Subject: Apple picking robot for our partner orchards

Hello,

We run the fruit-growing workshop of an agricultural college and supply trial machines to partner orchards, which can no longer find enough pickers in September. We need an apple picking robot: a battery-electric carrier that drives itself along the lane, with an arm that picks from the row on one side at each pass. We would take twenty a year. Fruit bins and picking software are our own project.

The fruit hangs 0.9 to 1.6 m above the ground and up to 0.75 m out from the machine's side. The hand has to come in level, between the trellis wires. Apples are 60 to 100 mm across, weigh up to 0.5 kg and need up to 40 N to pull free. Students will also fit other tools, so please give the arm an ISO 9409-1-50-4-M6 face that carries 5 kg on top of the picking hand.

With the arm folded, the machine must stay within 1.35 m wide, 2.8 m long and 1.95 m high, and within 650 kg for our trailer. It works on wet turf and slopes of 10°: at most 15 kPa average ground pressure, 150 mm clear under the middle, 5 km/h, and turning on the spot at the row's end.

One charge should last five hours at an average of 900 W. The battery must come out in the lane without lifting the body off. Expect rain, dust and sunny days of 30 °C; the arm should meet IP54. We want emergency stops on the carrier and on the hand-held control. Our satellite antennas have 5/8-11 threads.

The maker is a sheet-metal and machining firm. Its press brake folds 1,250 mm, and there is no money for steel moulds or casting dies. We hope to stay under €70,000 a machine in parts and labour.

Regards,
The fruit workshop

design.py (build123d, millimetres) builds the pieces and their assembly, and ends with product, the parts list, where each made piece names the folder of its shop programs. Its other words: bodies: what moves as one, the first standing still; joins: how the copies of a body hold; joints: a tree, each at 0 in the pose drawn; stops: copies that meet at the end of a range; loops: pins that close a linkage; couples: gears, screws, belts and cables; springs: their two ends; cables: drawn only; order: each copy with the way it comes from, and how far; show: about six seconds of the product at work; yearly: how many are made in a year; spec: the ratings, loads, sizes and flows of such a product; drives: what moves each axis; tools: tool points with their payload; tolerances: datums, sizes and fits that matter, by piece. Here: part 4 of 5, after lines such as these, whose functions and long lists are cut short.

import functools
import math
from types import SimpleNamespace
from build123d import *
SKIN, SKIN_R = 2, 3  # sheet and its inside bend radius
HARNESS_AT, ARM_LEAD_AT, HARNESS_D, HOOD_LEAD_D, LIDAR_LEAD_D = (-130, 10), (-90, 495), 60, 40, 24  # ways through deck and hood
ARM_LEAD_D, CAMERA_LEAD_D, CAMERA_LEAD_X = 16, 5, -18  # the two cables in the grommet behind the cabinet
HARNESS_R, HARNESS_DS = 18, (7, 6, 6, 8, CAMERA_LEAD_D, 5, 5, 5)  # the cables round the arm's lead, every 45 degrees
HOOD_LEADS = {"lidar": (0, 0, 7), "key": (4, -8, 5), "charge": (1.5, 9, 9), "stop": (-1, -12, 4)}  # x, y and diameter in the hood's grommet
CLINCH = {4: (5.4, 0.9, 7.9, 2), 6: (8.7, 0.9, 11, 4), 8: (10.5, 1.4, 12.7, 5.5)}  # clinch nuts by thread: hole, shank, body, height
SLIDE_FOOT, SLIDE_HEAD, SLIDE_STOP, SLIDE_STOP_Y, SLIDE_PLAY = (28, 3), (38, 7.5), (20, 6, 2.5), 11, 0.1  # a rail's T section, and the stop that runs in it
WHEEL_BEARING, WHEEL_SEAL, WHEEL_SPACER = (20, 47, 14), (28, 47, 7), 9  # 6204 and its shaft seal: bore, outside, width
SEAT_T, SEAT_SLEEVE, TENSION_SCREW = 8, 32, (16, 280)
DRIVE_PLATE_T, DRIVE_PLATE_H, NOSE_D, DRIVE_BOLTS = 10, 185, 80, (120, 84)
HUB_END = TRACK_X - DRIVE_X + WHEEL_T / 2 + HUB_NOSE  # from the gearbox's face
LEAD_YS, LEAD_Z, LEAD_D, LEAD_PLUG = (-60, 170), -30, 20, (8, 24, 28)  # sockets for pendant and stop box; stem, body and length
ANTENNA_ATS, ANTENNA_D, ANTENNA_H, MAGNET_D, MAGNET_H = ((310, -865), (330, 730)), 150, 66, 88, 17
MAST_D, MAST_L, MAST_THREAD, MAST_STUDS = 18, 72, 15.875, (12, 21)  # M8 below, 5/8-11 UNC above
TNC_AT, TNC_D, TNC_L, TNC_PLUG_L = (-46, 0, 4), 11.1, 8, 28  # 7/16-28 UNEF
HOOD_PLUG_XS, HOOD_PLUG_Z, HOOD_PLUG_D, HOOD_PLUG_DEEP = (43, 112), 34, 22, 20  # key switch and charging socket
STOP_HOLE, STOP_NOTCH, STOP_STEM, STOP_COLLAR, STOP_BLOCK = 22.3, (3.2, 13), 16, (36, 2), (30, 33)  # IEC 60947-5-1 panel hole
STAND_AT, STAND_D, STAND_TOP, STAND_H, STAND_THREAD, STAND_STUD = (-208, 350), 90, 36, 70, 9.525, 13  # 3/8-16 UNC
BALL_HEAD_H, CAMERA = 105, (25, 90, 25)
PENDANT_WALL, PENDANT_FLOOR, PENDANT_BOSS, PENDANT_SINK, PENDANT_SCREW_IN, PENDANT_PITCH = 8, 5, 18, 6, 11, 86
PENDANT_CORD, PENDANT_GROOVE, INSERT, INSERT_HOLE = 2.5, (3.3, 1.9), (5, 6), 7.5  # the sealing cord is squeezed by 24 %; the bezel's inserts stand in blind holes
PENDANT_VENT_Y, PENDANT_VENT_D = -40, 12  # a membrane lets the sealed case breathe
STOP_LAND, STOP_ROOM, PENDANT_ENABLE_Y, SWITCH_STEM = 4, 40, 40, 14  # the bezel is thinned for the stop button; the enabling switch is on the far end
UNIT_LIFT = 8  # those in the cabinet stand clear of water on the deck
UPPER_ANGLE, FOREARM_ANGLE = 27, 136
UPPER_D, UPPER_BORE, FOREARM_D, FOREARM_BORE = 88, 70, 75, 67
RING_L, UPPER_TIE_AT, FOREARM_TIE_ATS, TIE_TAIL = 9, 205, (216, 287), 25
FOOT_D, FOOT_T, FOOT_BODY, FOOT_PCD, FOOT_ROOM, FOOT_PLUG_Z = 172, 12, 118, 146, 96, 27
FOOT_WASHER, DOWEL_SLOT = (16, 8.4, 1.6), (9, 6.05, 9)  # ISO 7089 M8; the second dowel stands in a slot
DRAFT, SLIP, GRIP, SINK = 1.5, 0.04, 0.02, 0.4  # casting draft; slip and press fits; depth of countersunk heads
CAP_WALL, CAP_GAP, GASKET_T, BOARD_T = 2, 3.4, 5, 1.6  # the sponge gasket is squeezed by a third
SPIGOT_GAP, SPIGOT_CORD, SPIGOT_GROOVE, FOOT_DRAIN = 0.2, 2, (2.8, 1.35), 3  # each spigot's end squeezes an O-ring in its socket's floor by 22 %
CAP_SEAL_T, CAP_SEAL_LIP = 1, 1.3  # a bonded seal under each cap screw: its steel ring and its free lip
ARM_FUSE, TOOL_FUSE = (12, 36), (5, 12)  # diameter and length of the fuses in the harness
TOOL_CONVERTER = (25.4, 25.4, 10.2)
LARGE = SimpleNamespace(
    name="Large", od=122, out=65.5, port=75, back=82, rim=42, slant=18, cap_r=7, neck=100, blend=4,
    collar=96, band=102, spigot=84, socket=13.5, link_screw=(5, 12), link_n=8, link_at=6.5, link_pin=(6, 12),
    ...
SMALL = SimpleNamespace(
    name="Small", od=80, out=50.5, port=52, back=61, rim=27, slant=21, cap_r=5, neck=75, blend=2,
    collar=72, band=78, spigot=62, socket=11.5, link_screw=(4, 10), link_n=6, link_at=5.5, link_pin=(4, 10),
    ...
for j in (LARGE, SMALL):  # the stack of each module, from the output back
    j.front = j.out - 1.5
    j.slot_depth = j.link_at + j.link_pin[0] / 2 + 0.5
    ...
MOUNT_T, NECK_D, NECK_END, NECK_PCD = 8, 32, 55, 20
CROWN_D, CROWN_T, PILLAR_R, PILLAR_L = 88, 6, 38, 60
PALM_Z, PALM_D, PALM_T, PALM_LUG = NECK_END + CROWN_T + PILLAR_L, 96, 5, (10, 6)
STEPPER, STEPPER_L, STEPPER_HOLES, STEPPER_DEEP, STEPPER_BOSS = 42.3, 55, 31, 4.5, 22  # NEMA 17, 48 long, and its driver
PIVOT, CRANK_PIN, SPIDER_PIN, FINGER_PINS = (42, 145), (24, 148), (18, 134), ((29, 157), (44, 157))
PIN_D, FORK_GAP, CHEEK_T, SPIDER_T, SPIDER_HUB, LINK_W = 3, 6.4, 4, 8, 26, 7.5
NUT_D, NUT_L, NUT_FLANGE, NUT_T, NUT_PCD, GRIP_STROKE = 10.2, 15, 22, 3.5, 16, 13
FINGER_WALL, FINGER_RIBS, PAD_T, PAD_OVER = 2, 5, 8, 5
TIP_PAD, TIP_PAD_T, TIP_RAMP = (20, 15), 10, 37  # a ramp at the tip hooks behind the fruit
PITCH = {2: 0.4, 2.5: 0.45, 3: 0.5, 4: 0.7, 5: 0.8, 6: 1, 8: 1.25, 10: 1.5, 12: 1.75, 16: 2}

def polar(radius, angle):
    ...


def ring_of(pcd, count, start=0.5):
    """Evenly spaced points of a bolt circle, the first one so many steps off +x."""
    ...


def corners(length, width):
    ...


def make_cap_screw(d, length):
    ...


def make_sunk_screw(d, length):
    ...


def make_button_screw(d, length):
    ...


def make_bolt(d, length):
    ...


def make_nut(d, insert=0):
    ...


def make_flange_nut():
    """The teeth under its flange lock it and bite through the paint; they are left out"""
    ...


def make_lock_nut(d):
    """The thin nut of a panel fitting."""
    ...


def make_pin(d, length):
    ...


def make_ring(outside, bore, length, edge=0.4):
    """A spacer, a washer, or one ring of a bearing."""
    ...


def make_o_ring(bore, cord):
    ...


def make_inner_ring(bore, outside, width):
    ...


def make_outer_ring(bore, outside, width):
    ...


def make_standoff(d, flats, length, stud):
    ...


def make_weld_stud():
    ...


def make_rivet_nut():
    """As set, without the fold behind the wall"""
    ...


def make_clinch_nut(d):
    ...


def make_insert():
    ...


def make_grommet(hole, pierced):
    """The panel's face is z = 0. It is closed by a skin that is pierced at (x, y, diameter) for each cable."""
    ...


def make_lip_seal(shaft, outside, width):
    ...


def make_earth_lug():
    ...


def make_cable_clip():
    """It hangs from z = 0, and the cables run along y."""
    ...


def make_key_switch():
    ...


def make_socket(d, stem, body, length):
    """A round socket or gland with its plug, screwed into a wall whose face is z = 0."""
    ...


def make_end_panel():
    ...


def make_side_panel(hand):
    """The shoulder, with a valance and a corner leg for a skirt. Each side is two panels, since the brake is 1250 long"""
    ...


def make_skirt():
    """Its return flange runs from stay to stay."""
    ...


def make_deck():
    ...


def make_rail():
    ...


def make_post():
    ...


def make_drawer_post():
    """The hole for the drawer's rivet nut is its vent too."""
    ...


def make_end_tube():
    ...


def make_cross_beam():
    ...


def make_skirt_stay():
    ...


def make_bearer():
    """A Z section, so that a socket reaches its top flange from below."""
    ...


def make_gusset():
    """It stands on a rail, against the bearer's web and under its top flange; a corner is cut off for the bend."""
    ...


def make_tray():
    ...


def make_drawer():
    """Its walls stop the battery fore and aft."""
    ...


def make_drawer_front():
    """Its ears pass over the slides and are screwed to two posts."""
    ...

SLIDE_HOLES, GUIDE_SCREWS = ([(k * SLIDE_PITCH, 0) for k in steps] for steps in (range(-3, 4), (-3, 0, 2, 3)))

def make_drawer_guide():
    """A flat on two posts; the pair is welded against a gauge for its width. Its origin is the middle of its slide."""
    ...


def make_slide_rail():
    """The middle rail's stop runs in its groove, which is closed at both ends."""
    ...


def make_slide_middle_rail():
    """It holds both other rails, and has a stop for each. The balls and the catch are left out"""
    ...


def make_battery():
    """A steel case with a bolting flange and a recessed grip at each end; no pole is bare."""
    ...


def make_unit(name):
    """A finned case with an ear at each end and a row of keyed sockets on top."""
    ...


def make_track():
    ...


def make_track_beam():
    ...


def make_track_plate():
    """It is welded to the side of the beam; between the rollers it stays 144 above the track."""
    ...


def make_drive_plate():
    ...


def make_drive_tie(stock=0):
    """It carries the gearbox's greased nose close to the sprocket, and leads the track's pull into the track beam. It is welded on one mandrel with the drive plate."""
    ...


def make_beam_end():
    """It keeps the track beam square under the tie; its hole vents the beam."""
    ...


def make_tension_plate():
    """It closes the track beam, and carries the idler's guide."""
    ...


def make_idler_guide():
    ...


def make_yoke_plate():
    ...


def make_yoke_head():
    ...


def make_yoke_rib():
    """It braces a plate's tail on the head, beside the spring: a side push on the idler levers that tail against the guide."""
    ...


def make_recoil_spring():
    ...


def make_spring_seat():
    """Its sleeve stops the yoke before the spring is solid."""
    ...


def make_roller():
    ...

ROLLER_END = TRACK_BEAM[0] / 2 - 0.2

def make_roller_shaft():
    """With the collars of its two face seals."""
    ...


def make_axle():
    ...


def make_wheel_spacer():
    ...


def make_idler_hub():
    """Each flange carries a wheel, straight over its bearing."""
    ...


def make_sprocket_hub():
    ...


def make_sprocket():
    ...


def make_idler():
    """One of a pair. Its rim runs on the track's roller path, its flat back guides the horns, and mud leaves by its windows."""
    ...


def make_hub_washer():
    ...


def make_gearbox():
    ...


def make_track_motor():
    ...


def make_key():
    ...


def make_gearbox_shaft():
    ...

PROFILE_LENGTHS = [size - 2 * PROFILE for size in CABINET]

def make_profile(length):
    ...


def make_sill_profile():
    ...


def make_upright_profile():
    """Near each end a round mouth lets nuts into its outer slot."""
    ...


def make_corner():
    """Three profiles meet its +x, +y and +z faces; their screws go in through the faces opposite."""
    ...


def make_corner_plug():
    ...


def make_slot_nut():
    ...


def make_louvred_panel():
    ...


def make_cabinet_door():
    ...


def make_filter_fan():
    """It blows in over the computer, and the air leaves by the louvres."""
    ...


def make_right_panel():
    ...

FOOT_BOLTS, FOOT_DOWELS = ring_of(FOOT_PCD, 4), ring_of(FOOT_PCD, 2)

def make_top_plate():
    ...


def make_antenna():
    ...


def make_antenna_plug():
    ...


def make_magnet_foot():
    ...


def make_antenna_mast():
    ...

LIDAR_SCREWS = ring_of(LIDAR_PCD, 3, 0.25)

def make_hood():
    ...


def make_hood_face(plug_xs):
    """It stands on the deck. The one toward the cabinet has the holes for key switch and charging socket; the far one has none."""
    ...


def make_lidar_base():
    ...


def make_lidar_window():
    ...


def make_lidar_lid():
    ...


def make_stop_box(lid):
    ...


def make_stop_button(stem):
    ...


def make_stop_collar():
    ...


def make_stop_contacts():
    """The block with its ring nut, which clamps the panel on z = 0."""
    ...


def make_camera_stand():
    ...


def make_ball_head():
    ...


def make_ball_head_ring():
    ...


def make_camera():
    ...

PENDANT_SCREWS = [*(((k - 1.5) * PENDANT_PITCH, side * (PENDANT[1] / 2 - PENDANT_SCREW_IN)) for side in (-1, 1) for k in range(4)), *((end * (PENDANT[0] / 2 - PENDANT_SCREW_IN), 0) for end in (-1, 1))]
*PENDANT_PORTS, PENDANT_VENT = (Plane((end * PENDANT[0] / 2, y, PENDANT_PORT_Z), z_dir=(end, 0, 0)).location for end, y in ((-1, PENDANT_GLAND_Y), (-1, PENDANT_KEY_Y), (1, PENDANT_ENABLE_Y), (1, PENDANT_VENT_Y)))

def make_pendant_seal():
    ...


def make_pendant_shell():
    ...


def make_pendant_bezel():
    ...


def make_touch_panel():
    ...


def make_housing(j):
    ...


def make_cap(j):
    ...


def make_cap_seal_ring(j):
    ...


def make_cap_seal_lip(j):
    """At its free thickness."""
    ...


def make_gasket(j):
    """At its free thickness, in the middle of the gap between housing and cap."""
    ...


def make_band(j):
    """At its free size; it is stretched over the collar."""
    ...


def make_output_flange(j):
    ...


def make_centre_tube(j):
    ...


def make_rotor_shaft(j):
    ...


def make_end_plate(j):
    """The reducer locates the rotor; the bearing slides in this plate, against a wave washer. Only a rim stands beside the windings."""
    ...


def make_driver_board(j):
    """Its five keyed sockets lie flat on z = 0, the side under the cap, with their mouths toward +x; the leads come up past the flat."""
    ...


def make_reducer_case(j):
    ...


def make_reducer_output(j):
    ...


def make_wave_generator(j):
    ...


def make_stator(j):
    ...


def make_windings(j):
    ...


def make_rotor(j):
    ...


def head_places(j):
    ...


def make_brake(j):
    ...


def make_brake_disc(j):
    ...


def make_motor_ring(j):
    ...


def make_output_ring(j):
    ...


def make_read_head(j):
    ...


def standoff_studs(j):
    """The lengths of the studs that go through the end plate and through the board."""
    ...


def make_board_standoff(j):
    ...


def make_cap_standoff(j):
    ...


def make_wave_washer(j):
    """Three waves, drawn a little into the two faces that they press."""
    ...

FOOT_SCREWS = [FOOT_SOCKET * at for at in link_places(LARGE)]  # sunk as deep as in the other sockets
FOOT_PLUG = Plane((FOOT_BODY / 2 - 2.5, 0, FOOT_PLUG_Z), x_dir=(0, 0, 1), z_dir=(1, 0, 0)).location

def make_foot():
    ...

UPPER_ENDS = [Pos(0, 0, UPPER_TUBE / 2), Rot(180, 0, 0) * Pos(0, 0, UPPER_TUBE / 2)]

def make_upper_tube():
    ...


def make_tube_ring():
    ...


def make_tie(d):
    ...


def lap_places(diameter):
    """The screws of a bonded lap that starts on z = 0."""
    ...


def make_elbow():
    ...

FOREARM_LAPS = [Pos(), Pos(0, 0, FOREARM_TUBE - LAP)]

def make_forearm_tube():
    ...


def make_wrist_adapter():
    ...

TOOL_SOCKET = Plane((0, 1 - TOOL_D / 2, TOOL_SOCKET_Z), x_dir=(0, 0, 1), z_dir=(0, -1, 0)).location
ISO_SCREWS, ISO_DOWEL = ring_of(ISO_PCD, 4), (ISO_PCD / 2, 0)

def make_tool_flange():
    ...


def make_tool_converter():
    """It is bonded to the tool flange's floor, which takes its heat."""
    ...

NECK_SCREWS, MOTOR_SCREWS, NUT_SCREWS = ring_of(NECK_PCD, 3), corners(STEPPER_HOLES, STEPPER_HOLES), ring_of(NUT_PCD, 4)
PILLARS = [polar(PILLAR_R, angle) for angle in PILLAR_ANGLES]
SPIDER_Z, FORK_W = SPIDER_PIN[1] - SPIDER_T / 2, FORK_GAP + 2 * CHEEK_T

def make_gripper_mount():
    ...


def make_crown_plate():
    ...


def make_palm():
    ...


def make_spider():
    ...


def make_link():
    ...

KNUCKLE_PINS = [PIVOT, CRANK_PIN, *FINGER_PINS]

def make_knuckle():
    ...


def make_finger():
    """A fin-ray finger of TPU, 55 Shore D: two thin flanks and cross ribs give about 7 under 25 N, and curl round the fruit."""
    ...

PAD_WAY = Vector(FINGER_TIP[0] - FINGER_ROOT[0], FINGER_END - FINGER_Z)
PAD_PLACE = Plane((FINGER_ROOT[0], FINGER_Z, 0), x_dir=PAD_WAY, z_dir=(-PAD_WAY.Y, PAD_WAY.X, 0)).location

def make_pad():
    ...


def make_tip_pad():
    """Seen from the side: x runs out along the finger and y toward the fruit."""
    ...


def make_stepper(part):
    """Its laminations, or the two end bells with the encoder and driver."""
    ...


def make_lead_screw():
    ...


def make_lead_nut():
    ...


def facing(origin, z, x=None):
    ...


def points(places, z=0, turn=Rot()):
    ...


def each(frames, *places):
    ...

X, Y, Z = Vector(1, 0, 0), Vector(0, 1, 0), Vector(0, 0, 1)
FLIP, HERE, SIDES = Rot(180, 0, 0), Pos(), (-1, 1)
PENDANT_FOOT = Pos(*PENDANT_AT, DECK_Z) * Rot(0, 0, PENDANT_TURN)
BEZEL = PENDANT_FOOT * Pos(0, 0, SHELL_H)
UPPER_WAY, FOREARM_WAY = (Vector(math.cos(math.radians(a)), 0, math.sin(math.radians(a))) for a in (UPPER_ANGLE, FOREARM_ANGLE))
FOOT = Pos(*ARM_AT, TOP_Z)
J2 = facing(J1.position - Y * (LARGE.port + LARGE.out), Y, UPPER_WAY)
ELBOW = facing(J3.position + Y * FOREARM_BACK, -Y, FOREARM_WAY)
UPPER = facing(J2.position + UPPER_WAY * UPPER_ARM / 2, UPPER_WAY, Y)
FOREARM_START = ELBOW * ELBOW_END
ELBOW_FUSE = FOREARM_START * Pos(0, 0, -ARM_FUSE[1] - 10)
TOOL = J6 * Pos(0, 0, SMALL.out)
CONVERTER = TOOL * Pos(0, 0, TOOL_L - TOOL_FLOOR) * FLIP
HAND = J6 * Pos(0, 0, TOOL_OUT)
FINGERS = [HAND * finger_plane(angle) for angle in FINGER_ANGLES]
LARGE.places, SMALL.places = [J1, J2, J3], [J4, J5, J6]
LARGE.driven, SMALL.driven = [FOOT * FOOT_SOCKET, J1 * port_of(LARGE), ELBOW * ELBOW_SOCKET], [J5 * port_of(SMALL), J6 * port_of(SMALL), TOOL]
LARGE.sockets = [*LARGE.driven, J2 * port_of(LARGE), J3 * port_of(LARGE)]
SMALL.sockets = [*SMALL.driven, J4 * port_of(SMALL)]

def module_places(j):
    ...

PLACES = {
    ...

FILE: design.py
    "Pendant screw": each([PENDANT_FOOT], *points(PENDANT_SCREWS, PENDANT_SINK, FLIP)), "Pendant insert": each([BEZEL], *points(PENDANT_SCREWS, 0, FLIP)),
    "Pendant seal": [BEZEL * Pos(0, 0, -PENDANT_GROOVE[1] / 2)], "Pendant vent": [PENDANT_FOOT * PENDANT_VENT],
    "Foot": [FOOT], "Foot socket": [FOOT * FOOT_PLUG],
    "Foot washer": each([FOOT], *points(FOOT_BOLTS, FOOT_T)), "Foot bolt": each([FOOT], *points(FOOT_BOLTS, FOOT_T + FOOT_WASHER[2])),
    "Foot screw": each([FOOT], *(at * Pos(0, 0, -SINK) for at in FOOT_SCREWS)),
    "Dowel": [*each([FOOT], *points(FOOT_DOWELS, -8)), HAND * Pos(*ISO_DOWEL, -8)],
    **module_places(LARGE), **module_places(SMALL),
    "Upper arm tube": [UPPER], "Tube ring": [UPPER * end * FLIP for end in UPPER_ENDS],
    "Upper arm tie": [facing(J2.position + UPPER_WAY * UPPER_TIE_AT, UPPER_WAY, -Y)],
    "Elbow": [ELBOW], "Forearm tube": [FOREARM_START], "Wrist adapter": [FOREARM_START * FOREARM_LAPS[1]],
    "Forearm screw": each(each([FOREARM_START], *FOREARM_LAPS), *(at * Pos(0, 0, -SINK) for at in lap_places(FOREARM_D))),
    "Forearm tie": [facing(ELBOW.position + FOREARM_WAY * at, FOREARM_WAY, -Y) for at in FOREARM_TIE_ATS],
    "Tool flange": [TOOL], "Tool socket": [TOOL * TOOL_SOCKET], "Tool converter": [CONVERTER], "Tool fuse": [CONVERTER * Pos(0, 0, TOOL_CONVERTER[2])], "Wrist fuse": [ELBOW_FUSE],
    "Gripper mount": [HAND], "Mount screw": each([HAND], *points(ISO_SCREWS, MOUNT_T)),
    "Crown plate": [HAND * Pos(0, 0, NECK_END)], "Pillar": each([HAND], *points(PILLARS, NECK_END + CROWN_T)),
    "Gripper screw": each([HAND], *points(NECK_SCREWS, NECK_END + CROWN_T), *points(PILLARS, PALM_Z + PALM_T)),
    "Palm": [HAND], "Gripper motor stack": [HAND], "Gripper motor bells": [HAND], "Lead screw": [HAND], "Lead nut": [HAND], "Spider": [HAND],
    "Gripper motor screw": each([HAND], *points(MOTOR_SCREWS, PALM_Z + PALM_T)),
    "Lead nut screw": each([HAND], *points(NUT_SCREWS, SPIDER_Z + SPIDER_T + NUT_T)),
    "Finger link": FINGERS, "Finger": FINGERS, "Finger pad": each(FINGERS, PAD_PLACE),
    "Tip pad": each(FINGERS, PAD_PLACE * Pos(PAD_WAY.length + PAD_OVER - TIP_PAD[0] - 1, 0, PAD_T) * Rot(90, 0, 0)),
    "Finger knuckle": each(FINGERS, Pos(0, 0, FORK_GAP / 2), Pos(0, 0, -FORK_W / 2)),
    "Finger pin": each(FINGERS, *points([*KNUCKLE_PINS, SPIDER_PIN], -7)),
}


def placed(name, piece):
    return [at * piece for at in PLACES[name]]


if __name__ == "__main__":
    assembly = Compound(children=[
        *placed("Rail", make_rail()),  # Rail
        *placed("End tube", make_end_tube()),  # End tube

        *placed("Post", make_post()),  # Post
        *placed("Drawer post", make_drawer_post()),  # Drawer post
        *placed("Cross beam", make_cross_beam()),  # Cross beam
        *placed("Skirt stay", make_skirt_stay()),  # Skirt stay
        *placed("Deck bearer", make_bearer()),  # Deck bearer
        *placed("Gusset", make_gusset()),  # Gusset
        *placed("Track beam", make_track_beam()),  # Track beam
        *placed("Track plate", make_track_plate()),  # Track plate
        *placed("Drive plate", make_drive_plate()),  # Drive plate
        *placed("Drive tie", make_drive_tie()),  # Drive tie
        *placed("Beam end", make_beam_end()),  # Beam end
        *placed("Tension plate", make_tension_plate()),  # Tension plate
        *placed("Idler guide", make_idler_guide()),  # Idler guide
        *placed("Yoke plate", make_yoke_plate()),  # Yoke plate
        *placed("Yoke head", make_yoke_head()),  # Yoke head
        *placed("Yoke rib", make_yoke_rib()),  # Yoke rib
        *placed("Recoil spring", make_recoil_spring()),  # Recoil spring
        *placed("Spring seat", make_spring_seat()),  # Spring seat
        *placed("Tension screw", make_bolt(*TENSION_SCREW)),  # Tension screw
        *placed("Tension nut", make_nut(TENSION_SCREW[0])),  # Tension nut
        *placed("Idler bolt", make_bolt(10, 25)),  # Idler bolt
        *placed("Roller bolt, thread lock", make_bolt(10, 25)),  # Roller bolt, thread lock
        *placed("Roller", make_roller()),  # Roller
        *placed("Roller shaft", make_roller_shaft()),  # Roller shaft
        *placed("Idler", make_idler()),  # Idler
        *placed("Idler hub", make_idler_hub()),  # Idler hub
        *placed("Idler wheel bolt, thread lock", make_bolt(8, 16)),  # Idler wheel bolt, thread lock
        *placed("Axle", make_axle()),  # Axle
        *placed("Wheel bearing inner", make_inner_ring(*WHEEL_BEARING)),  # Wheel bearing inner
        *placed("Wheel spacer", make_wheel_spacer()),  # Wheel spacer
        *placed("Wheel seal", make_lip_seal(*WHEEL_SEAL)),  # Wheel seal
        *placed("Wheel bearing outer", make_outer_ring(*WHEEL_BEARING)),  # Wheel bearing outer
        *placed("Track gearbox", make_gearbox()),  # Track gearbox
        *placed("Track motor", make_track_motor()),  # Track motor
        *placed("Track gearbox shaft", make_gearbox_shaft()),  # Track gearbox shaft
        *placed("Sprocket key", make_key()),  # Sprocket key
        *placed("Gearbox bolt", make_bolt(10, 25)),  # Gearbox bolt
        *placed("Sprocket", make_sprocket()),  # Sprocket
        *placed("Sprocket hub", make_sprocket_hub()),  # Sprocket hub
        *placed("Hub bolt", make_bolt(8, 25)),  # Hub bolt
        *placed("Hub washer", make_hub_washer()),  # Hub washer
        *placed("Shaft end screw, thread lock", make_cap_screw(12, 30)),  # Shaft end screw, thread lock
        *placed("Rubber track", make_track()),  # Rubber track
        *placed("Tray", make_tray()),  # Tray
        *placed("Battery", make_battery()),  # Battery
        *placed("Battery bolt", make_bolt(8, 12)),  # Battery bolt
        *placed("Drawer guide", make_drawer_guide()),  # Drawer guide
        *placed("Drawer", make_drawer()),  # Drawer
        *placed("Drawer front", make_drawer_front()),  # Drawer front
        *placed("Slide fixed rail", make_slide_rail()),  # Slide fixed rail
        *placed("Slide middle rail", make_slide_middle_rail()),  # Slide middle rail
        *placed("Slide drawer rail", make_slide_rail()),  # Slide drawer rail
        *placed("Guide screw, thread lock", make_button_screw(6, 12)),  # Guide screw, thread lock
        *placed("Slide screw, thread lock", make_button_screw(6, 8)),  # Slide screw, thread lock
        *placed("Drawer screw", make_bolt(6, 20)),  # Drawer screw
        *placed("Clinch nut", make_clinch_nut(8)),  # Clinch nut
        *placed("Rivet nut", make_rivet_nut()),  # Rivet nut
        *placed("Tray screw, thread lock", make_button_screw(6, 20)),  # Tray screw, thread lock
        *placed("Earth lug", make_earth_lug()),  # Earth lug
        *placed("Cable clip", make_cable_clip()),  # Cable clip
        *placed("Track controller", make_unit("Track controller")),  # Track controller
        *placed("Satellite receiver", make_unit("Satellite receiver")),  # Satellite receiver
        *placed("Inverter", make_unit("Inverter")),  # Inverter
        *placed("Switch box", make_unit("Switch box")),  # Switch box
        *placed("Converter", make_unit("Converter")),  # Converter
        *placed("Arm controller", make_unit("Arm controller")),  # Arm controller
        *placed("Computer", make_unit("Computer")),  # Computer
        *placed("Unit screw, thread lock", make_button_screw(5, 8)),  # Unit screw, thread lock
        *placed("Unit spacer", make_ring(12, 5.3, UNIT_LIFT)),  # Unit spacer
        *placed("Spacer screw", make_button_screw(5, 20)),  # Spacer screw
        *placed("Deck", make_deck()),  # Deck
        *placed("End panel", make_end_panel()),  # End panel
        *placed("Side panel A", make_side_panel(1)),  # Side panel A
        *placed("Side panel B", make_side_panel(-1)),  # Side panel B
        *placed("Deck stud", make_weld_stud()),  # Deck stud
        *placed("Deck nut", make_flange_nut()),  # Deck nut
        *placed("Deck screw", make_button_screw(5, 12)),  # Deck screw
        *placed("Deck screw nut", make_nut(5, 1.5)),  # Deck screw nut
        *placed("Lidar grommet", make_grommet(HOOD_LEAD_D, HOOD_LEADS.values())),  # Lidar grommet
        *placed("Deck grommet", make_grommet(HARNESS_D, [(0, 0, ARM_LEAD_D), *((*polar(HARNESS_R, 45 * k), d) for k, d in enumerate(HARNESS_DS))])),  # Deck grommet
        *placed("Arm lead grommet", make_grommet(HARNESS_D, [(0, 0, ARM_LEAD_D), (CAMERA_LEAD_X, 0, CAMERA_LEAD_D)])),  # Arm lead grommet
        *placed("Skirt", make_skirt()),  # Skirt
        *placed("Skirt nut", make_clinch_nut(6)),  # Skirt nut
        *placed("Skirt screw", make_button_screw(6, 10)),  # Skirt screw
        *placed("Sill profile", make_sill_profile()),  # Sill profile
        *placed("Cross profile", make_profile(PROFILE_LENGTHS[0])),  # Cross profile
        *placed("Long profile", make_profile(PROFILE_LENGTHS[1])),  # Long profile
        *placed("Upright profile", make_upright_profile()),  # Upright profile
        *placed("Corner cube", make_corner()),  # Corner cube
        *placed("Corner screw", make_button_screw(8, 20)),  # Corner screw
        *placed("Corner plug", make_corner_plug()),  # Corner plug
        *placed("Louvred panel", make_louvred_panel()),  # Louvred panel
        *placed("Cabinet door", make_cabinet_door()),  # Cabinet door
        *placed("Door screw, thread lock", make_button_screw(8, 12)),  # Door screw, thread lock
        *placed("Filter fan", make_filter_fan()),  # Filter fan
        *placed("Fan screw", make_button_screw(4, 12)),  # Fan screw
        *placed("Fan nut", make_clinch_nut(4)),  # Fan nut
        *placed("Right panel", make_right_panel()),  # Right panel
        *placed("Panel socket", make_socket(LEAD_D, *LEAD_PLUG)),  # Panel socket
        *placed("Panel socket nut", make_lock_nut(LEAD_D)),  # Panel socket nut
        *placed("Slot nut", make_slot_nut()),  # Slot nut
        *placed("Cabinet bolt, thread lock", make_cap_screw(8, 40)),  # Cabinet bolt, thread lock
        *placed("Top plate", make_top_plate()),  # Top plate
        *placed("Top plate screw", make_sunk_screw(8, 22)),  # Top plate screw
        *placed("Camera stand", make_camera_stand()),  # Camera stand
        *placed("Stand screw", make_bolt(8, 25)),  # Stand screw
        *placed("Ball head", make_ball_head()),  # Ball head
        *placed("Ball head ring", make_ball_head_ring()),  # Ball head ring
        *placed("Depth camera", make_camera()),  # Depth camera
        *placed("Lidar hood", make_hood()),  # Lidar hood
        *placed("Hood face", make_hood_face(HOOD_PLUG_XS)),  # Hood face
        *placed("Plain hood face", make_hood_face(())),  # Plain hood face
        *placed("Key switch", make_key_switch()),  # Key switch
        *placed("Charging socket", make_socket(HOOD_PLUG_D, HOOD_PLUG_DEEP, 28, 14)),  # Charging socket
        *placed("Hood socket nut", make_lock_nut(HOOD_PLUG_D)),  # Hood socket nut
        *placed("Lidar base", make_lidar_base()),  # Lidar base
        *placed("Lidar window", make_lidar_window()),  # Lidar window
        *placed("Lidar lid", make_lidar_lid()),  # Lidar lid
        *placed("Lidar screw, thread lock", make_cap_screw(4, 8)),  # Lidar screw, thread lock
        *placed("Stop box", make_stop_box(False)),  # Stop box
        *placed("Stop box lid", make_stop_box(True)),  # Stop box lid
        *placed("Stop button", make_stop_button(0)),  # Stop button
        *placed("Magnet foot", make_magnet_foot()),  # Magnet foot
        *placed("Antenna mast", make_antenna_mast()),  # Antenna mast
        *placed("Antenna", make_antenna()),  # Antenna
        *placed("Antenna plug", make_antenna_plug()),  # Antenna plug
        *placed("Pendant shell", make_pendant_shell()),  # Pendant shell
        *placed("Pendant bezel", make_pendant_bezel()),  # Pendant bezel
        *placed("Touch panel", make_touch_panel()),  # Touch panel
        *placed("Panel stop button", make_stop_button(STOP_STEM)),  # Panel stop button
        *placed("Stop collar", make_stop_collar()),  # Stop collar
        *placed("Stop contacts", make_stop_contacts()),  # Stop contacts
        *placed("Pendant gland", make_socket(20, 8, 24, 28)),  # Pendant gland
        *placed("Pendant switch", make_socket(20, SWITCH_STEM, 24, 8)),  # Pendant switch
        *placed("Enabling switch", make_socket(20, SWITCH_STEM, 24, 10)),  # Enabling switch
        *placed("Pendant screw", make_cap_screw(4, 40)),  # Pendant screw
        *placed("Pendant insert", make_insert()),  # Pendant insert
        *placed("Pendant seal", make_pendant_seal()),  # Pendant seal
        *placed("Pendant vent", make_socket(PENDANT_VENT_D, PENDANT_WALL, 16, 6)),  # Pendant vent
        *placed("Foot", make_foot()),  # Foot
        *placed("Foot washer", make_ring(*FOOT_WASHER, 0.1)),  # Foot washer
        *placed("Foot bolt", make_cap_screw(8, 25)),  # Foot bolt
        *placed("Foot screw", make_sunk_screw(*LARGE.link_screw)),  # Foot screw
        *placed("Foot socket", make_socket(20, 10, 24, 70)),  # Foot socket
        *placed("Dowel", make_pin(6, 16)),  # Dowel
        *placed("Large housing", make_housing(LARGE)),  # Large housing
        *placed("Large cap", make_cap(LARGE)),  # Large cap
        *placed("Large cap gasket", make_gasket(LARGE)),  # Large cap gasket
        *placed("Large band", make_band(LARGE)),  # Large band
        *placed("Large output flange", make_output_flange(LARGE)),  # Large output flange
        *placed("Large centre tube", make_centre_tube(LARGE)),  # Large centre tube
        *placed("Large rotor shaft", make_rotor_shaft(LARGE)),  # Large rotor shaft
        *placed("Large end plate", make_end_plate(LARGE)),  # Large end plate
        *placed("Large driver board", make_driver_board(LARGE)),  # Large driver board
        *placed("Large reducer case", make_reducer_case(LARGE)),  # Large reducer case
        *placed("Large reducer output", make_reducer_output(LARGE)),  # Large reducer output
        *placed("Large wave generator", make_wave_generator(LARGE)),  # Large wave generator
        *placed("Large stator", make_stator(LARGE)),  # Large stator
        *placed("Large windings", make_windings(LARGE)),  # Large windings
        *placed("Large rotor", make_rotor(LARGE)),  # Large rotor
        *placed("Large brake", make_brake(LARGE)),  # Large brake
        *placed("Large brake disc", make_brake_disc(LARGE)),  # Large brake disc
        *placed("Large motor encoder ring", make_motor_ring(LARGE)),  # Large motor encoder ring
        *placed("Large output encoder ring", make_output_ring(LARGE)),  # Large output encoder ring
        *placed("Large read head", make_read_head(LARGE)),  # Large read head
        *placed("Large lip seal", make_lip_seal(*LARGE.seal)),  # Large lip seal
        *placed("Large rotor bearing inner", make_inner_ring(*LARGE.bearing)),  # Large rotor bearing inner
        *placed("Large rotor bearing outer", make_outer_ring(*LARGE.bearing)),  # Large rotor bearing outer
        *placed("Large wave washer", make_wave_washer(LARGE)),  # Large wave washer
        *placed("Large tube bearing inner", make_inner_ring(*LARGE.tube_bearing)),  # Large tube bearing inner
        *placed("Large tube bearing outer", make_outer_ring(*LARGE.tube_bearing)),  # Large tube bearing outer
        *placed("Large reducer screw", make_cap_screw(*LARGE.gear_screw)),  # Large reducer screw
        *placed("Large output screw", make_cap_screw(*LARGE.out_screw)),  # Large output screw
        *placed("Large rotor screw", make_cap_screw(*LARGE.in_screw)),  # Large rotor screw
        *placed("Large brake screw", make_cap_screw(*LARGE.brake_screw)),  # Large brake screw
        *placed("Large read head screw", make_cap_screw(2, 8)),  # Large read head screw
        *placed("Large board standoff", make_board_standoff(LARGE)),  # Large board standoff
        *placed("Large cap standoff", make_cap_standoff(LARGE)),  # Large cap standoff
        *placed("Large cap screw", make_cap_screw(*LARGE.cap_screw)),  # Large cap screw
        *placed("Large cap seal ring", make_cap_seal_ring(LARGE)),  # Large cap seal ring
        *placed("Large cap seal lip", make_cap_seal_lip(LARGE)),  # Large cap seal lip
        *placed("Large spigot seal", make_o_ring(LARGE.o_ring, SPIGOT_CORD)),  # Large spigot seal
        *placed("Large link screw", make_sunk_screw(*LARGE.link_screw)),  # Large link screw
        *placed("Large link pin", make_pin(*LARGE.link_pin)),  # Large link pin
        *placed("Small housing", make_housing(SMALL)),  # Small housing
        *placed("Small cap", make_cap(SMALL)),  # Small cap
        *placed("Small cap gasket", make_gasket(SMALL)),  # Small cap gasket
        *placed("Small band", make_band(SMALL)),  # Small band
        *placed("Small output flange", make_output_flange(SMALL)),  # Small output flange
        *placed("Small centre tube", make_centre_tube(SMALL)),  # Small centre tube
        *placed("Small rotor shaft", make_rotor_shaft(SMALL)),  # Small rotor shaft
        *placed("Small end plate", make_end_plate(SMALL)),  # Small end plate
        *placed("Small driver board", make_driver_board(SMALL)),  # Small driver board
        *placed("Small reducer case", make_reducer_case(SMALL)),  # Small reducer case
        *placed("Small reducer output", make_reducer_output(SMALL)),  # Small reducer output
        *placed("Small wave generator", make_wave_generator(SMALL)),  # Small wave generator
        *placed("Small stator", make_stator(SMALL)),  # Small stator
        *placed("Small windings", make_windings(SMALL)),  # Small windings
        *placed("Small rotor", make_rotor(SMALL)),  # Small rotor
        *placed("Small brake", make_brake(SMALL)),  # Small brake
        *placed("Small brake disc", make_brake_disc(SMALL)),  # Small brake disc
        *placed("Small motor encoder ring", make_motor_ring(SMALL)),  # Small motor encoder ring
        *placed("Small output encoder ring", make_output_ring(SMALL)),  # Small output encoder ring
        *placed("Small read head", make_read_head(SMALL)),  # Small read head
        *placed("Small lip seal", make_lip_seal(*SMALL.seal)),  # Small lip seal
        *placed("Small rotor bearing inner", make_inner_ring(*SMALL.bearing)),  # Small rotor bearing inner
        *placed("Small rotor bearing outer", make_outer_ring(*SMALL.bearing)),  # Small rotor bearing outer
        *placed("Small wave washer", make_wave_washer(SMALL)),  # Small wave washer
        *placed("Small tube bearing inner", make_inner_ring(*SMALL.tube_bearing)),  # Small tube bearing inner
        *placed("Small tube bearing outer", make_outer_ring(*SMALL.tube_bearing)),  # Small tube bearing outer
        *placed("Small reducer screw", make_cap_screw(*SMALL.gear_screw)),  # Small reducer screw
        *placed("Small output screw", make_cap_screw(*SMALL.out_screw)),  # Small output screw
        *placed("Small rotor screw", make_cap_screw(*SMALL.in_screw)),  # Small rotor screw
        *placed("Small brake screw", make_cap_screw(*SMALL.brake_screw)),  # Small brake screw
        *placed("Small read head screw", make_cap_screw(2, 8)),  # Small read head screw
        *placed("Small board standoff", make_board_standoff(SMALL)),  # Small board standoff
        *placed("Small cap standoff", make_cap_standoff(SMALL)),  # Small cap standoff
        *placed("Small cap screw", make_cap_screw(*SMALL.cap_screw)),  # Small cap screw
        *placed("Small cap seal ring", make_cap_seal_ring(SMALL)),  # Small cap seal ring
        *placed("Small cap seal lip", make_cap_seal_lip(SMALL)),  # Small cap seal lip
        *placed("Small spigot seal", make_o_ring(SMALL.o_ring, SPIGOT_CORD)),  # Small spigot seal
        *placed("Small link screw", make_sunk_screw(*SMALL.link_screw)),  # Small link screw
        *placed("Small link pin", make_pin(*SMALL.link_pin)),  # Small link pin
        *placed("Upper arm tube", make_upper_tube()),  # Upper arm tube
        *placed("Tube ring", make_tube_ring()),  # Tube ring
        *placed("Upper arm tie", make_tie(UPPER_D)),  # Upper arm tie
        *placed("Elbow", make_elbow()),  # Elbow
        *placed("Forearm tube", make_forearm_tube()),  # Forearm tube
        *placed("Wrist adapter", make_wrist_adapter()),  # Wrist adapter
        *placed("Forearm screw", make_sunk_screw(4, 10)),  # Forearm screw
        *placed("Forearm tie", make_tie(FOREARM_D)),  # Forearm tie
        *placed("Tool flange", make_tool_flange()),  # Tool flange
        *placed("Tool socket", make_socket(8, 7, 10, 12)),  # Tool socket
        *placed("Tool converter", make_tool_converter()),  # Tool converter
        *placed("Tool fuse", make_pin(*TOOL_FUSE)),  # Tool fuse
        *placed("Wrist fuse", make_pin(*ARM_FUSE)),  # Wrist fuse
        *placed("Gripper mount", make_gripper_mount()),  # Gripper mount
        *placed("Mount screw", make_cap_screw(6, 16)),  # Mount screw
        *placed("Crown plate", make_crown_plate()),  # Crown plate
        *placed("Pillar", make_standoff(4, 7, PILLAR_L, 6)),  # Pillar
        *placed("Gripper screw", make_cap_screw(4, 12)),  # Gripper screw
        *placed("Palm", make_palm()),  # Palm
        *placed("Gripper motor stack", make_stepper("stack")),  # Gripper motor stack
        *placed("Gripper motor bells", make_stepper("bells")),  # Gripper motor bells
        *placed("Lead screw", make_lead_screw()),  # Lead screw
        *placed("Lead nut", make_lead_nut()),  # Lead nut
        *placed("Spider", make_spider()),  # Spider
        *placed("Gripper motor screw", make_cap_screw(3, 8)),  # Gripper motor screw
        *placed("Lead nut screw", make_cap_screw(3, 10)),  # Lead nut screw
        *placed("Finger link", make_link()),  # Finger link
        *placed("Finger", make_finger()),  # Finger
        *placed("Finger pad", make_pad()),  # Finger pad
        *placed("Tip pad", make_tip_pad()),  # Tip pad
        *placed("Finger knuckle", make_knuckle()),  # Finger knuckle
        *placed("Finger pin", make_pin(PIN_D, 14)),  # Finger pin
    ])


# ======== Pieces

YELLOW, ORANGE, GREY, CREAM = "#f5a200 paint", "#f5780a paint", "#9aa3a6 paint", "#e2d8c4 paint"
S235, S355, C45, AL5052, AL6061, AL6063, A356 = "mild steel S235", "structural steel S355", "steel C45", "aluminium 5052-H32", "aluminium 6061-T6", "aluminium 6063-T6", "aluminium A356"


def made(material, finish, *names):
    return {name: {"folder": name.lower().replace(" ", "_"), "material": material, "finish": finish} for name in names}


def bought(name, material, finish, grams, threads=()):
    return {"bought": name, "material": material, "finish": finish, "grams": grams, "threads": list(threads)}


def thread(d, at, z0, z1, male=False, pitch=None):
    return {"male": male, "d": d, "pitch": pitch or PITCH[d], "from": [*at, z0], "to": [*at, z1]}


def standard(kind, d, length, finish="stainless steel"):
    return {"bought": f"{kind} M{d}x{length}", "finish": finish}


def standoff(d, length, stud, grams, material="brass"):
    ends = [thread(d, (0, 0), 0, -stud, True), thread(d, (0, 0), length, length - min(length - 1, 2.5 * d))]
    return bought(f"male-female hexagon standoff M{d} x {length} + {stud:g}", material, material, grams, ends)


def socket(name, d, stem, finish, grams):
    return bought(name, "brass", finish, grams, [thread(d, (0, 0), 0, -stem, True, 1.5 if d > 8 else 1)])


def grommet(name, grams):
    return {**bought(name, "rubber", "black rubber", grams), "flexible": True}


def lock_nut(d, pitch):
    return bought(f"lock nut M{d} x {pitch:g}", "brass", "nickel", 8, [thread(d, (0, 0), 0, 4, pitch=pitch)])


def module_pieces(j, reducer, motor, brake, grams):
    encoder = f"dual ring magnetic encoder {j.ring[0]}, motor side 17 bit, output side absolute 20 bit"
    rotor_bearing, tube_bearing = ("thin section bearing {} x {} x {}, sealed".format(*sizes) for sizes in (j.bearing, j.tube_bearing))
    cap_seal = f"bonded seal M{j.post:g}, {j.cap_seal[0]:g} x {j.cap_seal[2]:g} x {CAP_SEAL_T}, stainless with EPDM lip"
    weights = iter(grams)
    units = {
        "reducer case": (reducer, "alloy steel", "grey steel", []),
        "reducer output": (reducer, "bearing steel", "bright steel", [thread(j.out_screw[0], p, j.face, j.face - 2 * j.out_screw[0]) for p in ring_of(j.out_pcd, j.gear_n)]),
        "wave generator": (reducer, "alloy steel", "bright steel", [thread(j.in_screw[0], p, j.in_z, j.in_z + 5.5) for p in ring_of(j.in_pcd, 4)]),
        "stator": (motor, "laminated silicon steel", "steel", []),
        "windings": (motor, "copper, potted", "copper", []),
        "rotor": (motor, "steel ring with neodymium magnets", "nickel", []),
        "brake": (brake, "steel", "blackened steel", [thread(2, p, j.brake_z, j.brake_z + 5) for p in head_places(j)]),
        "brake disc": (brake, "steel with friction linings", "grey steel", []),
        "motor encoder ring": (encoder, "stainless steel", "dark grey plastic", []),
        "output encoder ring": (encoder, "stainless steel", "dark grey plastic", []),
        "read head": (encoder, "aluminium", "black anodised", []),
        "lip seal": ("rotary shaft seal {} x {} x {}, FKM, slim section made to order".format(*j.seal), "rubber FKM", "black rubber", []),
        "cap gasket": (f"self-adhesive EPDM sponge strip 2.4 x {GASKET_T}, joined to a ring of {j.od}", "foam", "black rubber", []),
        "rotor bearing inner": (rotor_bearing, "bearing steel", "bright steel", []),
        "rotor bearing outer": (rotor_bearing, "bearing steel", "bright steel", []),
        "tube bearing inner": (tube_bearing, "bearing steel", "bright steel", []),
        "tube bearing outer": (tube_bearing, "bearing steel", "bright steel", []),
    }
    screws = {"reducer": j.gear_screw, "output": j.out_screw, "rotor": j.in_screw, "brake": j.brake_screw, "read head": (2, 8), "cap": j.cap_screw}
    n = j.name
    return {
        **made(A356, ORANGE, f"{n} housing"), **made("PA12", "#232427 paint", f"{n} cap"), **made("rubber EPDM", "black rubber", f"{n} band"),
        **made("aluminium 7075-T6", "black anodised", f"{n} output flange"), **made("stainless steel 304", "stainless steel", f"{n} centre tube"),
        **made(C45, "bright steel", f"{n} rotor shaft"), **made(AL6061, "aluminium", f"{n} end plate"), **made("FR4", "green", f"{n} driver board"),
        **{f"{n} {name}": bought(*unit[:3], next(weights), unit[3]) for name, unit in units.items()},
        **{f"{n} {name} screw": standard("ISO4762", *size, "blackened steel") for name, size in screws.items()},
        f"{n} link screw": standard("ISO10642", *j.link_screw, "blackened steel"),
        f"{n} cap seal ring": bought(cap_seal, "stainless steel", "stainless steel", 0.17), f"{n} cap seal lip": bought(cap_seal, "rubber EPDM", "black rubber", 0.01),
        f"{n} spigot seal": {"bought": f"ORING {j.o_ring}x{SPIGOT_CORD}", "material": "silicone", "finish": "black rubber"},
        f"{n} link pin": {"bought": "ISO2338 {}x{}".format(*j.link_pin)},
        f"{n} wave washer": {**bought(f"bearing wave washer {j.bearing[1] - 0.5:g} x {j.wave[0]:g} x {j.wave[1]:g}, three waves", "spring steel", "blackened steel", next(weights)), "flexible": True},
        f"{n} board standoff": standoff(j.post, j.posts[0], standoff_studs(j)[0], next(weights)),
        f"{n} cap standoff": standoff(j.post, j.posts[1], standoff_studs(j)[1], next(weights)),
    }


GEARMOTOR = "brushless servo gearmotor 48 V 3000 W with bevel-helical gearbox 30:1, 258 N m at 100 rpm, peak 520, encoder and spring brake, output nose turned to 80 h8"
SLIDE_NAME = "full-extension telescopic ball slide 50 x 19 x 850, steel, 1500 N a pair, with end stops and a catch that holds it out, tapped M6"
ROLLER_NAME = "track roller 110 x 110 for a 180 x 72 rubber track, oil-filled, with face seals"
PANEL_STOP_NAME = "emergency stop button 22 mm for panels of 1 to 6, 36 mm head, twist release, 2 NC, IP65"
WHEEL_BEARING_NAME = "sealed ball bearing 6204-2RS, 20 x 47 x 14"
STEPPER_NAME = "lead screw stepper motor NEMA 17, 0.55 N m, 260 N, Tr8 x 2 with flanged nut, with encoder and CAN driver for 12 to 48 V on its back"
LIDAR_NAME, STOP_NAME, BALL_HEAD_NAME = "16-beam lidar 12 V 9 W, IP67", "emergency stop station with radio receiver, 2 NC", "ball head with pan lever, 3/8-16 to 1/4-20"

PIECES = {
    **made(S235, GREY, "Rail", "End tube", "Post", "Drawer post", "Cross beam", "Skirt stay", "Deck bearer", "Gusset", "Drawer guide", "Drawer", "Drawer front"),
    **made(S355, GREY, "Track beam", "Track plate", "Drive plate", "Drive tie", "Beam end", "Tension plate", "Idler guide"), **made(S355, "zinc steel", "Yoke plate", "Yoke head"),
    **made(S235, YELLOW, "Deck", "End panel", "Side panel A", "Side panel B", "Lidar hood", "Hood face", "Plain hood face"),
    **made(C45, "black paint", "Idler hub", "Sprocket hub"), **made(C45, "zinc steel", "Axle", "Hub washer", "Spring seat"), **made("spring steel", "black paint", "Recoil spring"),
    **made(S355, "black paint", "Idler"), **made("wear steel 450 HB", "black paint", "Sprocket"),
    **made(AL5052, "aluminium", "Tray"), **made(AL5052, YELLOW, "Skirt"),
    **made(AL6063, "anodised aluminium", "Sill profile", "Cross profile", "Long profile", "Upright profile"),
    **made("steel DC01", CREAM, "Louvred panel", "Cabinet door", "Right panel"),
    **made(AL6061, "black anodised", "Top plate", "Camera stand", "Foot"),
    **made("stainless steel 303", "stainless steel", "Antenna mast"),
    **made("ABS", "#e8501a paint", "Pendant shell"), **made("ABS", "black plastic", "Pendant bezel"),
    **made(AL6061, ORANGE, "Upper arm tube", "Forearm tube", "Wrist adapter"), **made(A356, ORANGE, "Elbow"),
    **made("PA12", "#232427 plastic", "Tube ring"),
    **made(AL6061, "anodised aluminium", "Tool flange", "Gripper mount", "Crown plate", "Palm", "Spider", "Finger knuckle"),
    **made("acetal (POM)", "white plastic", "Finger link"), **made("TPU", "#2f5f9e plastic", "Finger"), **made("rubber EPDM", "#c01a30 rubber", "Finger pad", "Tip pad"),
    **module_pieces(LARGE, "strain wave reducer, light high-torque hollow unit 25, 100 to 1, 87 N m, average 140, peak 204, crossed roller output bearing",
                    "frameless torque motor 85 x 23, bore 51, 48 V, 2.4 N m, 2500 rpm", "hollow spring-applied brake 2.5 N m, 48 V, 92 x 14",
                    (980, 420, 200, 390, 125, 190, 380, 35, 38, 65, 6, 30, 0.7, 20, 32, 14, 28, 2.6, 5, 3)),
    **module_pieces(SMALL, "strain wave reducer, light high-torque hollow unit 14, 100 to 1, 10 N m, average 14, peak 36, crossed roller output bearing",
                    "frameless torque motor 60 x 10, bore 33, 48 V, 0.5 N m, 3000 rpm", "hollow spring-applied brake 0.5 N m, 48 V, 58 x 10",
                    (335, 142, 74, 95, 33, 58, 105, 12, 13, 23, 3, 5, 0.4, 3, 5, 4, 7, 0.5, 3, 1)),
    **made(S355, "zinc steel", "Yoke rib"),
    "Tension screw": standard("ISO4017", *TENSION_SCREW, "zinc steel"), "Tension nut": {"bought": "ISO4032 M16", "finish": "zinc steel"},
    "Roller": bought(ROLLER_NAME, "steel", "black paint", 2600),
    "Roller shaft": bought(ROLLER_NAME, "steel", "bright steel", 600, [thread(10, (0, 0), side * ROLLER_END, side * (ROLLER_END - 24)) for side in SIDES]),
    "Idler bolt": standard("ISO4017", 10, 25, "zinc steel"), "Roller bolt, thread lock": standard("ISO4017", 10, 25, "zinc steel"),
    "Gearbox bolt": standard("ISO4017", 10, 25, "zinc steel"), "Hub bolt": standard("ISO4017", 8, 25, "zinc steel"),
    "Idler wheel bolt, thread lock": standard("ISO4017", 8, 16, "zinc steel"),
    "Shaft end screw, thread lock": standard("ISO4762", 12, 30, "zinc steel"),
    "Wheel bearing inner": bought(WHEEL_BEARING_NAME, "bearing steel", "bright steel", 36),
    "Wheel bearing outer": bought(WHEEL_BEARING_NAME, "bearing steel", "bright steel", 70),
    "Wheel spacer": bought("spacer sleeve 28 x 20.1 x 9, hardened and ground", "steel", "bright steel", 21),
    "Wheel seal": bought("rotary shaft seal 28 x 47 x 7 with dust lip, NBR", "rubber NBR", "black rubber", 12),
    "Track gearbox": bought(GEARMOTOR, "aluminium", "#1c4f8f paint", 9500, [thread(10, p, 0, -20) for p in corners(*DRIVE_BOLTS)]),
    "Track motor": bought(GEARMOTOR, "aluminium", "black paint", 13000),
    "Track gearbox shaft": bought(GEARMOTOR, "alloy steel", "bright steel", 4300, [thread(12, (0, 0), HUB_END - 1, HUB_END - 29)]),
    "Sprocket key": bought("parallel key DIN 6885 A 12 x 8 x 50", "steel", "bright steel", 36),
    "Rubber track": bought("rubber track 180 x 72 x 69 with steel cords and cores", "rubber NR", "black rubber", 27400),
    "Battery": bought("lithium iron phosphate battery 24 V 130 Ah, for two in series, with management board, thermistors, 250 A fuse, shrouded plug and bolting flanges, sealed IP65", "steel", "#1c4f8f paint", 28600),
    "Battery bolt": standard("ISO4017", 8, 12, "zinc steel"), "Drawer screw": standard("ISO4017", 6, 20),
    **{f"Slide {rail} rail": bought(SLIDE_NAME, "steel", "zinc steel", 1630, [thread(6, p, 0, SLIDE_HEAD[1]) for p in SLIDE_HOLES]) for rail in ("fixed", "drawer")},
    "Slide middle rail": bought(SLIDE_NAME, "steel", "zinc steel", 2570),
    "Guide screw, thread lock": standard("ISO7380", 6, 12), "Slide screw, thread lock": standard("ISO7380", 6, 8),
    "Clinch nut": bought("self-clinching nut M8 for a 10.5 hole, steel", "steel", "zinc steel", 3.7, [thread(8, (0, 0), -CLINCH[8][1], CLINCH[8][3])]),
    "Unit spacer": bought("spacer sleeve 12 x 5.3 x 8", "aluminium", "aluminium", 2), "Spacer screw": standard("ISO7380", 5, 20),
    "Rivet nut": bought("blind rivet nut M6 x 15.5, flat head, steel, as set in 3 mm", "steel", "zinc steel", 4.3, [thread(6, (0, 0), -4.7, -11.2)]),
    "Earth lug": bought("bare ring terminal 6 mm2, M5", "copper", "tin", 2.2), "Cable clip": bought("self-adhesive cable clip for a 20 bundle", "PA6", "black plastic", 4),
    "Tray screw, thread lock": standard("ISO7380", 6, 20), "Unit screw, thread lock": standard("ISO7380", 5, 8),
    "Track controller": bought("brushless servo drive 48 V, 75 A, peak 150 A, CAN, with two-channel safe torque off and safe brake output, sealed IP65", "aluminium", "aluminium", 1600),
    "Satellite receiver": bought("two-antenna RTK satellite receiver with inertial unit, 12 V, sealed IP65", "aluminium", "aluminium", 700),
    "Inverter": bought("sine inverter 48 V to 230 V, 2000 W, with 10 A breaker and 30 mA RCD, sealed IP65", "aluminium", "aluminium", 4200),
    "Switch box": bought("battery switch box 48 V: 200 A main fuse, a fuse for each outlet, isolator, precharge, two monitored contactors in series and two-channel safety relay, sealed IP65", "aluminium", "grey paint", 3100),
    "Converter": bought("DC converter 48 V to 24 V 10 A and 12 V 5 A, sealed IP65", "aluminium", "aluminium", 700),
    "Arm controller": bought("six-axis robot controller 230 V with 48 V supply limited to 20 A, brake chopper and safety inputs, fanless, sealed IP65", "steel", "dark grey paint", 8000),
    "Computer": bought("fanless computer 24 V 60 W with CAN, Ethernet and USB, sealed IP65", "aluminium", "black anodised", 1800),
    "Deck stud": bought("weld stud M6 x 10, ISO 13918 PT, steel 4.8", "steel", "steel", 2.4, [thread(6, (0, 0), -1, -10, True)]),
    "Deck nut": bought("serrated flange nut DIN 6923 M6", "steel", "zinc steel", 3.8, [thread(6, (0, 0), 0, 6)]),
    "Skirt nut": {"bought": "CLINCH M6", "finish": "zinc steel"}, "Skirt screw": standard("ISO7380", 6, 10), "Door screw, thread lock": standard("ISO7380", 8, 12),
    "Filter fan": bought("filter fan 24 V 7 W, 100 m3/h through its mat, for a 125 x 125 cut-out, with rain grille and seal, IP54", "ASA", "grey plastic", 480),
    "Fan screw": standard("ISO7380", 4, 12), "Fan nut": {"bought": "CLINCH M4", "finish": "zinc steel"},
    "Arm lead grommet": grommet("blind rubber grommet 60 x 50 for a 2 mm panel, pierced", 13),
    "Deck grommet": grommet("blind rubber grommet 60 x 50 for a 2 mm panel, pierced", 13),
    "Lidar grommet": grommet("blind rubber grommet 40 x 32 for a 2 mm panel, pierced", 7.5),
    "Panel socket": socket("keyed circular connector M20 x 1.5 with plug and cable clamp, 12 poles", LEAD_D, LEAD_PLUG[0], "black plastic", 50), "Panel socket nut": lock_nut(LEAD_D, 1.5),
    "Corner cube": bought("three-way corner connector for 40 x 40 profile", "aluminium", "black paint", 120),
    "Corner screw": standard("ISO7380", 8, 20), "Corner plug": bought("rubber plug for a 15 hole", "rubber EPDM", "black rubber", 1),
    "Slot nut": bought("T-slot nut for profile, slot 8, M8, drop-in, stainless", "stainless steel", "stainless steel", 12, [thread(8, (0, 0), 1.2, -6.4)]),
    "Cabinet bolt, thread lock": standard("ISO4762", 8, 40), "Top plate screw": standard("ISO10642", 8, 22), "Stand screw": standard("ISO4017", 8, 25),
    "Ball head": bought(BALL_HEAD_NAME, "aluminium", "black anodised", 330, [thread(STAND_THREAD, (0, 0), 0, 14, pitch=1.588), thread(6.35, (0, 0), BALL_HEAD_H, BALL_HEAD_H + 5, True, 1.27)]),
    "Ball head ring": bought(BALL_HEAD_NAME, "aluminium", "#d9702e paint", 60),
    "Depth camera": bought("stereo depth camera with colour sensor, USB 5 V", "aluminium", "anodised aluminium", 75, [thread(6.35, (0, 0), 0, 6, pitch=1.27)]),
    "Key switch": socket("panel key switch 22 mm, 2 positions, maintained, with lead, IP65", HOOD_PLUG_D, HOOD_PLUG_DEEP, "black plastic", 58),
    "Charging socket": socket("keyed charging socket M22 x 1.5 with screw cap, 60 V, 30 A", HOOD_PLUG_D, HOOD_PLUG_DEEP, "black plastic", 60),

    "Hood socket nut": lock_nut(HOOD_PLUG_D, 1.5),
    "Lidar base": bought(LIDAR_NAME, "aluminium", "anodised aluminium", 300, [thread(4, p, 0, 9) for p in LIDAR_SCREWS]),
    "Lidar window": bought(LIDAR_NAME, "PC", "black plastic", 400), "Lidar lid": bought(LIDAR_NAME, "aluminium", "anodised aluminium", 130),
    "Lidar screw, thread lock": standard("ISO4762", 4, 8),
    "Stop box": bought(STOP_NAME, "PC", "black plastic", 190), "Stop box lid": bought(STOP_NAME, "PC", "#f2c200 plastic", 70), "Stop button": bought(STOP_NAME, "PC", "#d8141e plastic", 30),
    "Deck screw": standard("ISO7380", 5, 12), "Deck screw nut": {"bought": "ISO7040 M5", "finish": "stainless steel"},
    "Magnet foot": bought("rubber-coated pot magnet 88 x 8.5 with bush M8, 420 N", "steel with neodymium magnets", "black rubber", 190, [thread(8, (0, 0), MAGNET_H, 4)]),
    "Antenna": bought("survey satellite antenna 150, 5/8-11, TNC", "ASA", "white plastic", 380,
                      [thread(MAST_THREAD, (0, 0), 0, MAST_STUDS[1] + 1, pitch=2.309), thread(TNC_D, TNC_AT[:2], TNC_AT[2], TNC_AT[2] - TNC_L, True, 0.907)]),
    "Antenna plug": bought("TNC plug for a 5 mm cable", "brass", "nickel", 14, [thread(TNC_D, (0, 0), -1, -TNC_L, pitch=0.907)]),
    "Touch panel": bought("12 inch touch panel computer 24 V, open frame, with a cover glass for bonding", "glass", "#59636e plastic", 750),
    "Panel stop button": bought(PANEL_STOP_NAME, "PC", "#d8141e plastic", 25, [thread(22, (0, 0), -STOP_COLLAR[1] - SKIN, -STOP_STEM, True, 1)]),
    "Stop contacts": bought(PANEL_STOP_NAME, "PA6", "black plastic", 25, [thread(22, (0, 0), 0, 3 - STOP_STEM, pitch=1)]),
    "Stop collar": bought("yellow collar 36 x 10 for a 22 mm stop button, with panel seal", "PC", "#f2c200 plastic", 3.5),
    "Pendant gland": socket("brass cable gland M20 x 1.5 with O-ring, IP68", 20, 8, "nickel", 40), "Pendant switch": socket("panel push button M20 x 1.5 with O-ring, power on, IP67", 20, SWITCH_STEM, "black plastic", 25),
    "Enabling switch": socket("three-position enabling switch M20 x 1.5, two channels, IEC 60947-5-8, IP65", 20, SWITCH_STEM, "black rubber", 25),
    "Pendant screw": standard("ISO4762", 4, 40), "Pendant insert": {"bought": f"INSERT M4x{INSERT[1]}"},
    "Pendant seal": bought(f"O-ring cord {PENDANT_CORD}, silicone 40 Shore A, vulcanised to a ring", "silicone", "black rubber", 7),
    "Pendant vent": socket("membrane vent plug M12 x 1.5 with O-ring, IP68", PENDANT_VENT_D, PENDANT_WALL, "nickel", 10),
    "Foot washer": {"bought": "ISO7089 M8", "finish": "blackened steel"},
    "Foot bolt": standard("ISO4762", 8, 25, "blackened steel"), "Foot screw": standard("ISO10642", *LARGE.link_screw, "blackened steel"), "Dowel": {"bought": "ISO2338 6x16"},
    "Foot socket": socket("keyed circular connector M20 x 1.5 with plug, 2 x 30 A and 4 signals, with O-ring, IP67", 20, 10, "nickel", 90),
    "Tool socket": socket("keyed circular connector M8 x 1 with plug, 4 poles, 60 V, 3 A, with O-ring, IP67", 8, 7, "nickel", 8),
    "Tool converter": bought("potted DC converter 1 x 1 inch, 18 to 75 V in, 24 V 40 W out, current limited, with leads", "aluminium", "black anodised", 20),
    "Tool fuse": bought("resettable fuse 60 V 2 A, sleeved", "PA6", "black plastic", 0.5),
    "Wrist fuse": bought("in-line electronic fuse 48 V 10 A, resets at power-up, sleeved", "PA6", "black plastic", 6),
    "Upper arm tie": bought("cable tie 7.6 x 370", "PA6", "black plastic", 4), "Forearm tie": bought("cable tie 7.6 x 300", "PA6", "black plastic", 3),
    "Forearm screw": standard("ISO10642", 4, 10), "Mount screw": standard("ISO4762", 6, 16), "Gripper screw": standard("ISO4762", 4, 12),
    "Pillar": standoff(4, PILLAR_L, 6, 7, "aluminium"),
    "Gripper motor stack": bought(STEPPER_NAME, "laminated silicon steel", "black paint", 310),
    "Gripper motor bells": bought(STEPPER_NAME, "aluminium", "aluminium", 80, [thread(3, p, PALM_Z, PALM_Z - STEPPER_DEEP) for p in MOTOR_SCREWS]),
    "Lead screw": bought(STEPPER_NAME, "stainless steel", "stainless steel", 30), "Lead nut": bought(STEPPER_NAME, "brass", "brass", 14),
    "Gripper motor screw": standard("ISO4762", 3, 8), "Lead nut screw": standard("ISO4762", 3, 10), "Finger pin": {"bought": "ISO2338 3x14"},
}


# ======== Bodies, joints and joins

def of(name, k=0, share=1):
    """The names of a piece's copies: all of them, or the k-th of so many equal shares."""
    count = len(PLACES[name]) // share
    return [f"{name}-{k * count + n + 1}" for n in range(count)]


def group_of(names, k=0, share=1):
    return [copy for name in names for copy in of(name, k, share)]


def place_of(copy):
    name, _, number = copy.rpartition("-")
    return PLACES[name][int(number) - 1]


def xyz(vector):
    return [round(v, 5) for v in vector]


def axis_of(place):
    return place.z_axis.direction


# The controller keeps the arm out of its own links, the cabinet and the deck; the ranges are those of the bare joints.
# Joint, size, which of that size, parent link, child link, axis, angle from the upright arm
AXES = [
    ("base", LARGE, 0, "frame", "shoulder link", Z, 0),
    ("shoulder", LARGE, 1, "shoulder link", "upper arm", -Y, UPPER_ANGLE - 90),
    ("elbow", LARGE, 2, "upper arm", "forearm", -Y, FOREARM_ANGLE - UPPER_ANGLE),
    ("wrist 1", SMALL, 0, "forearm", "wrist 1 link", -Y, 180 - FOREARM_ANGLE),
    ("wrist 2", SMALL, 1, "wrist 1 link", "wrist 2 link", X, 90),
    ("wrist 3", SMALL, 2, "wrist 2 link", "hand", Z, 0),
]
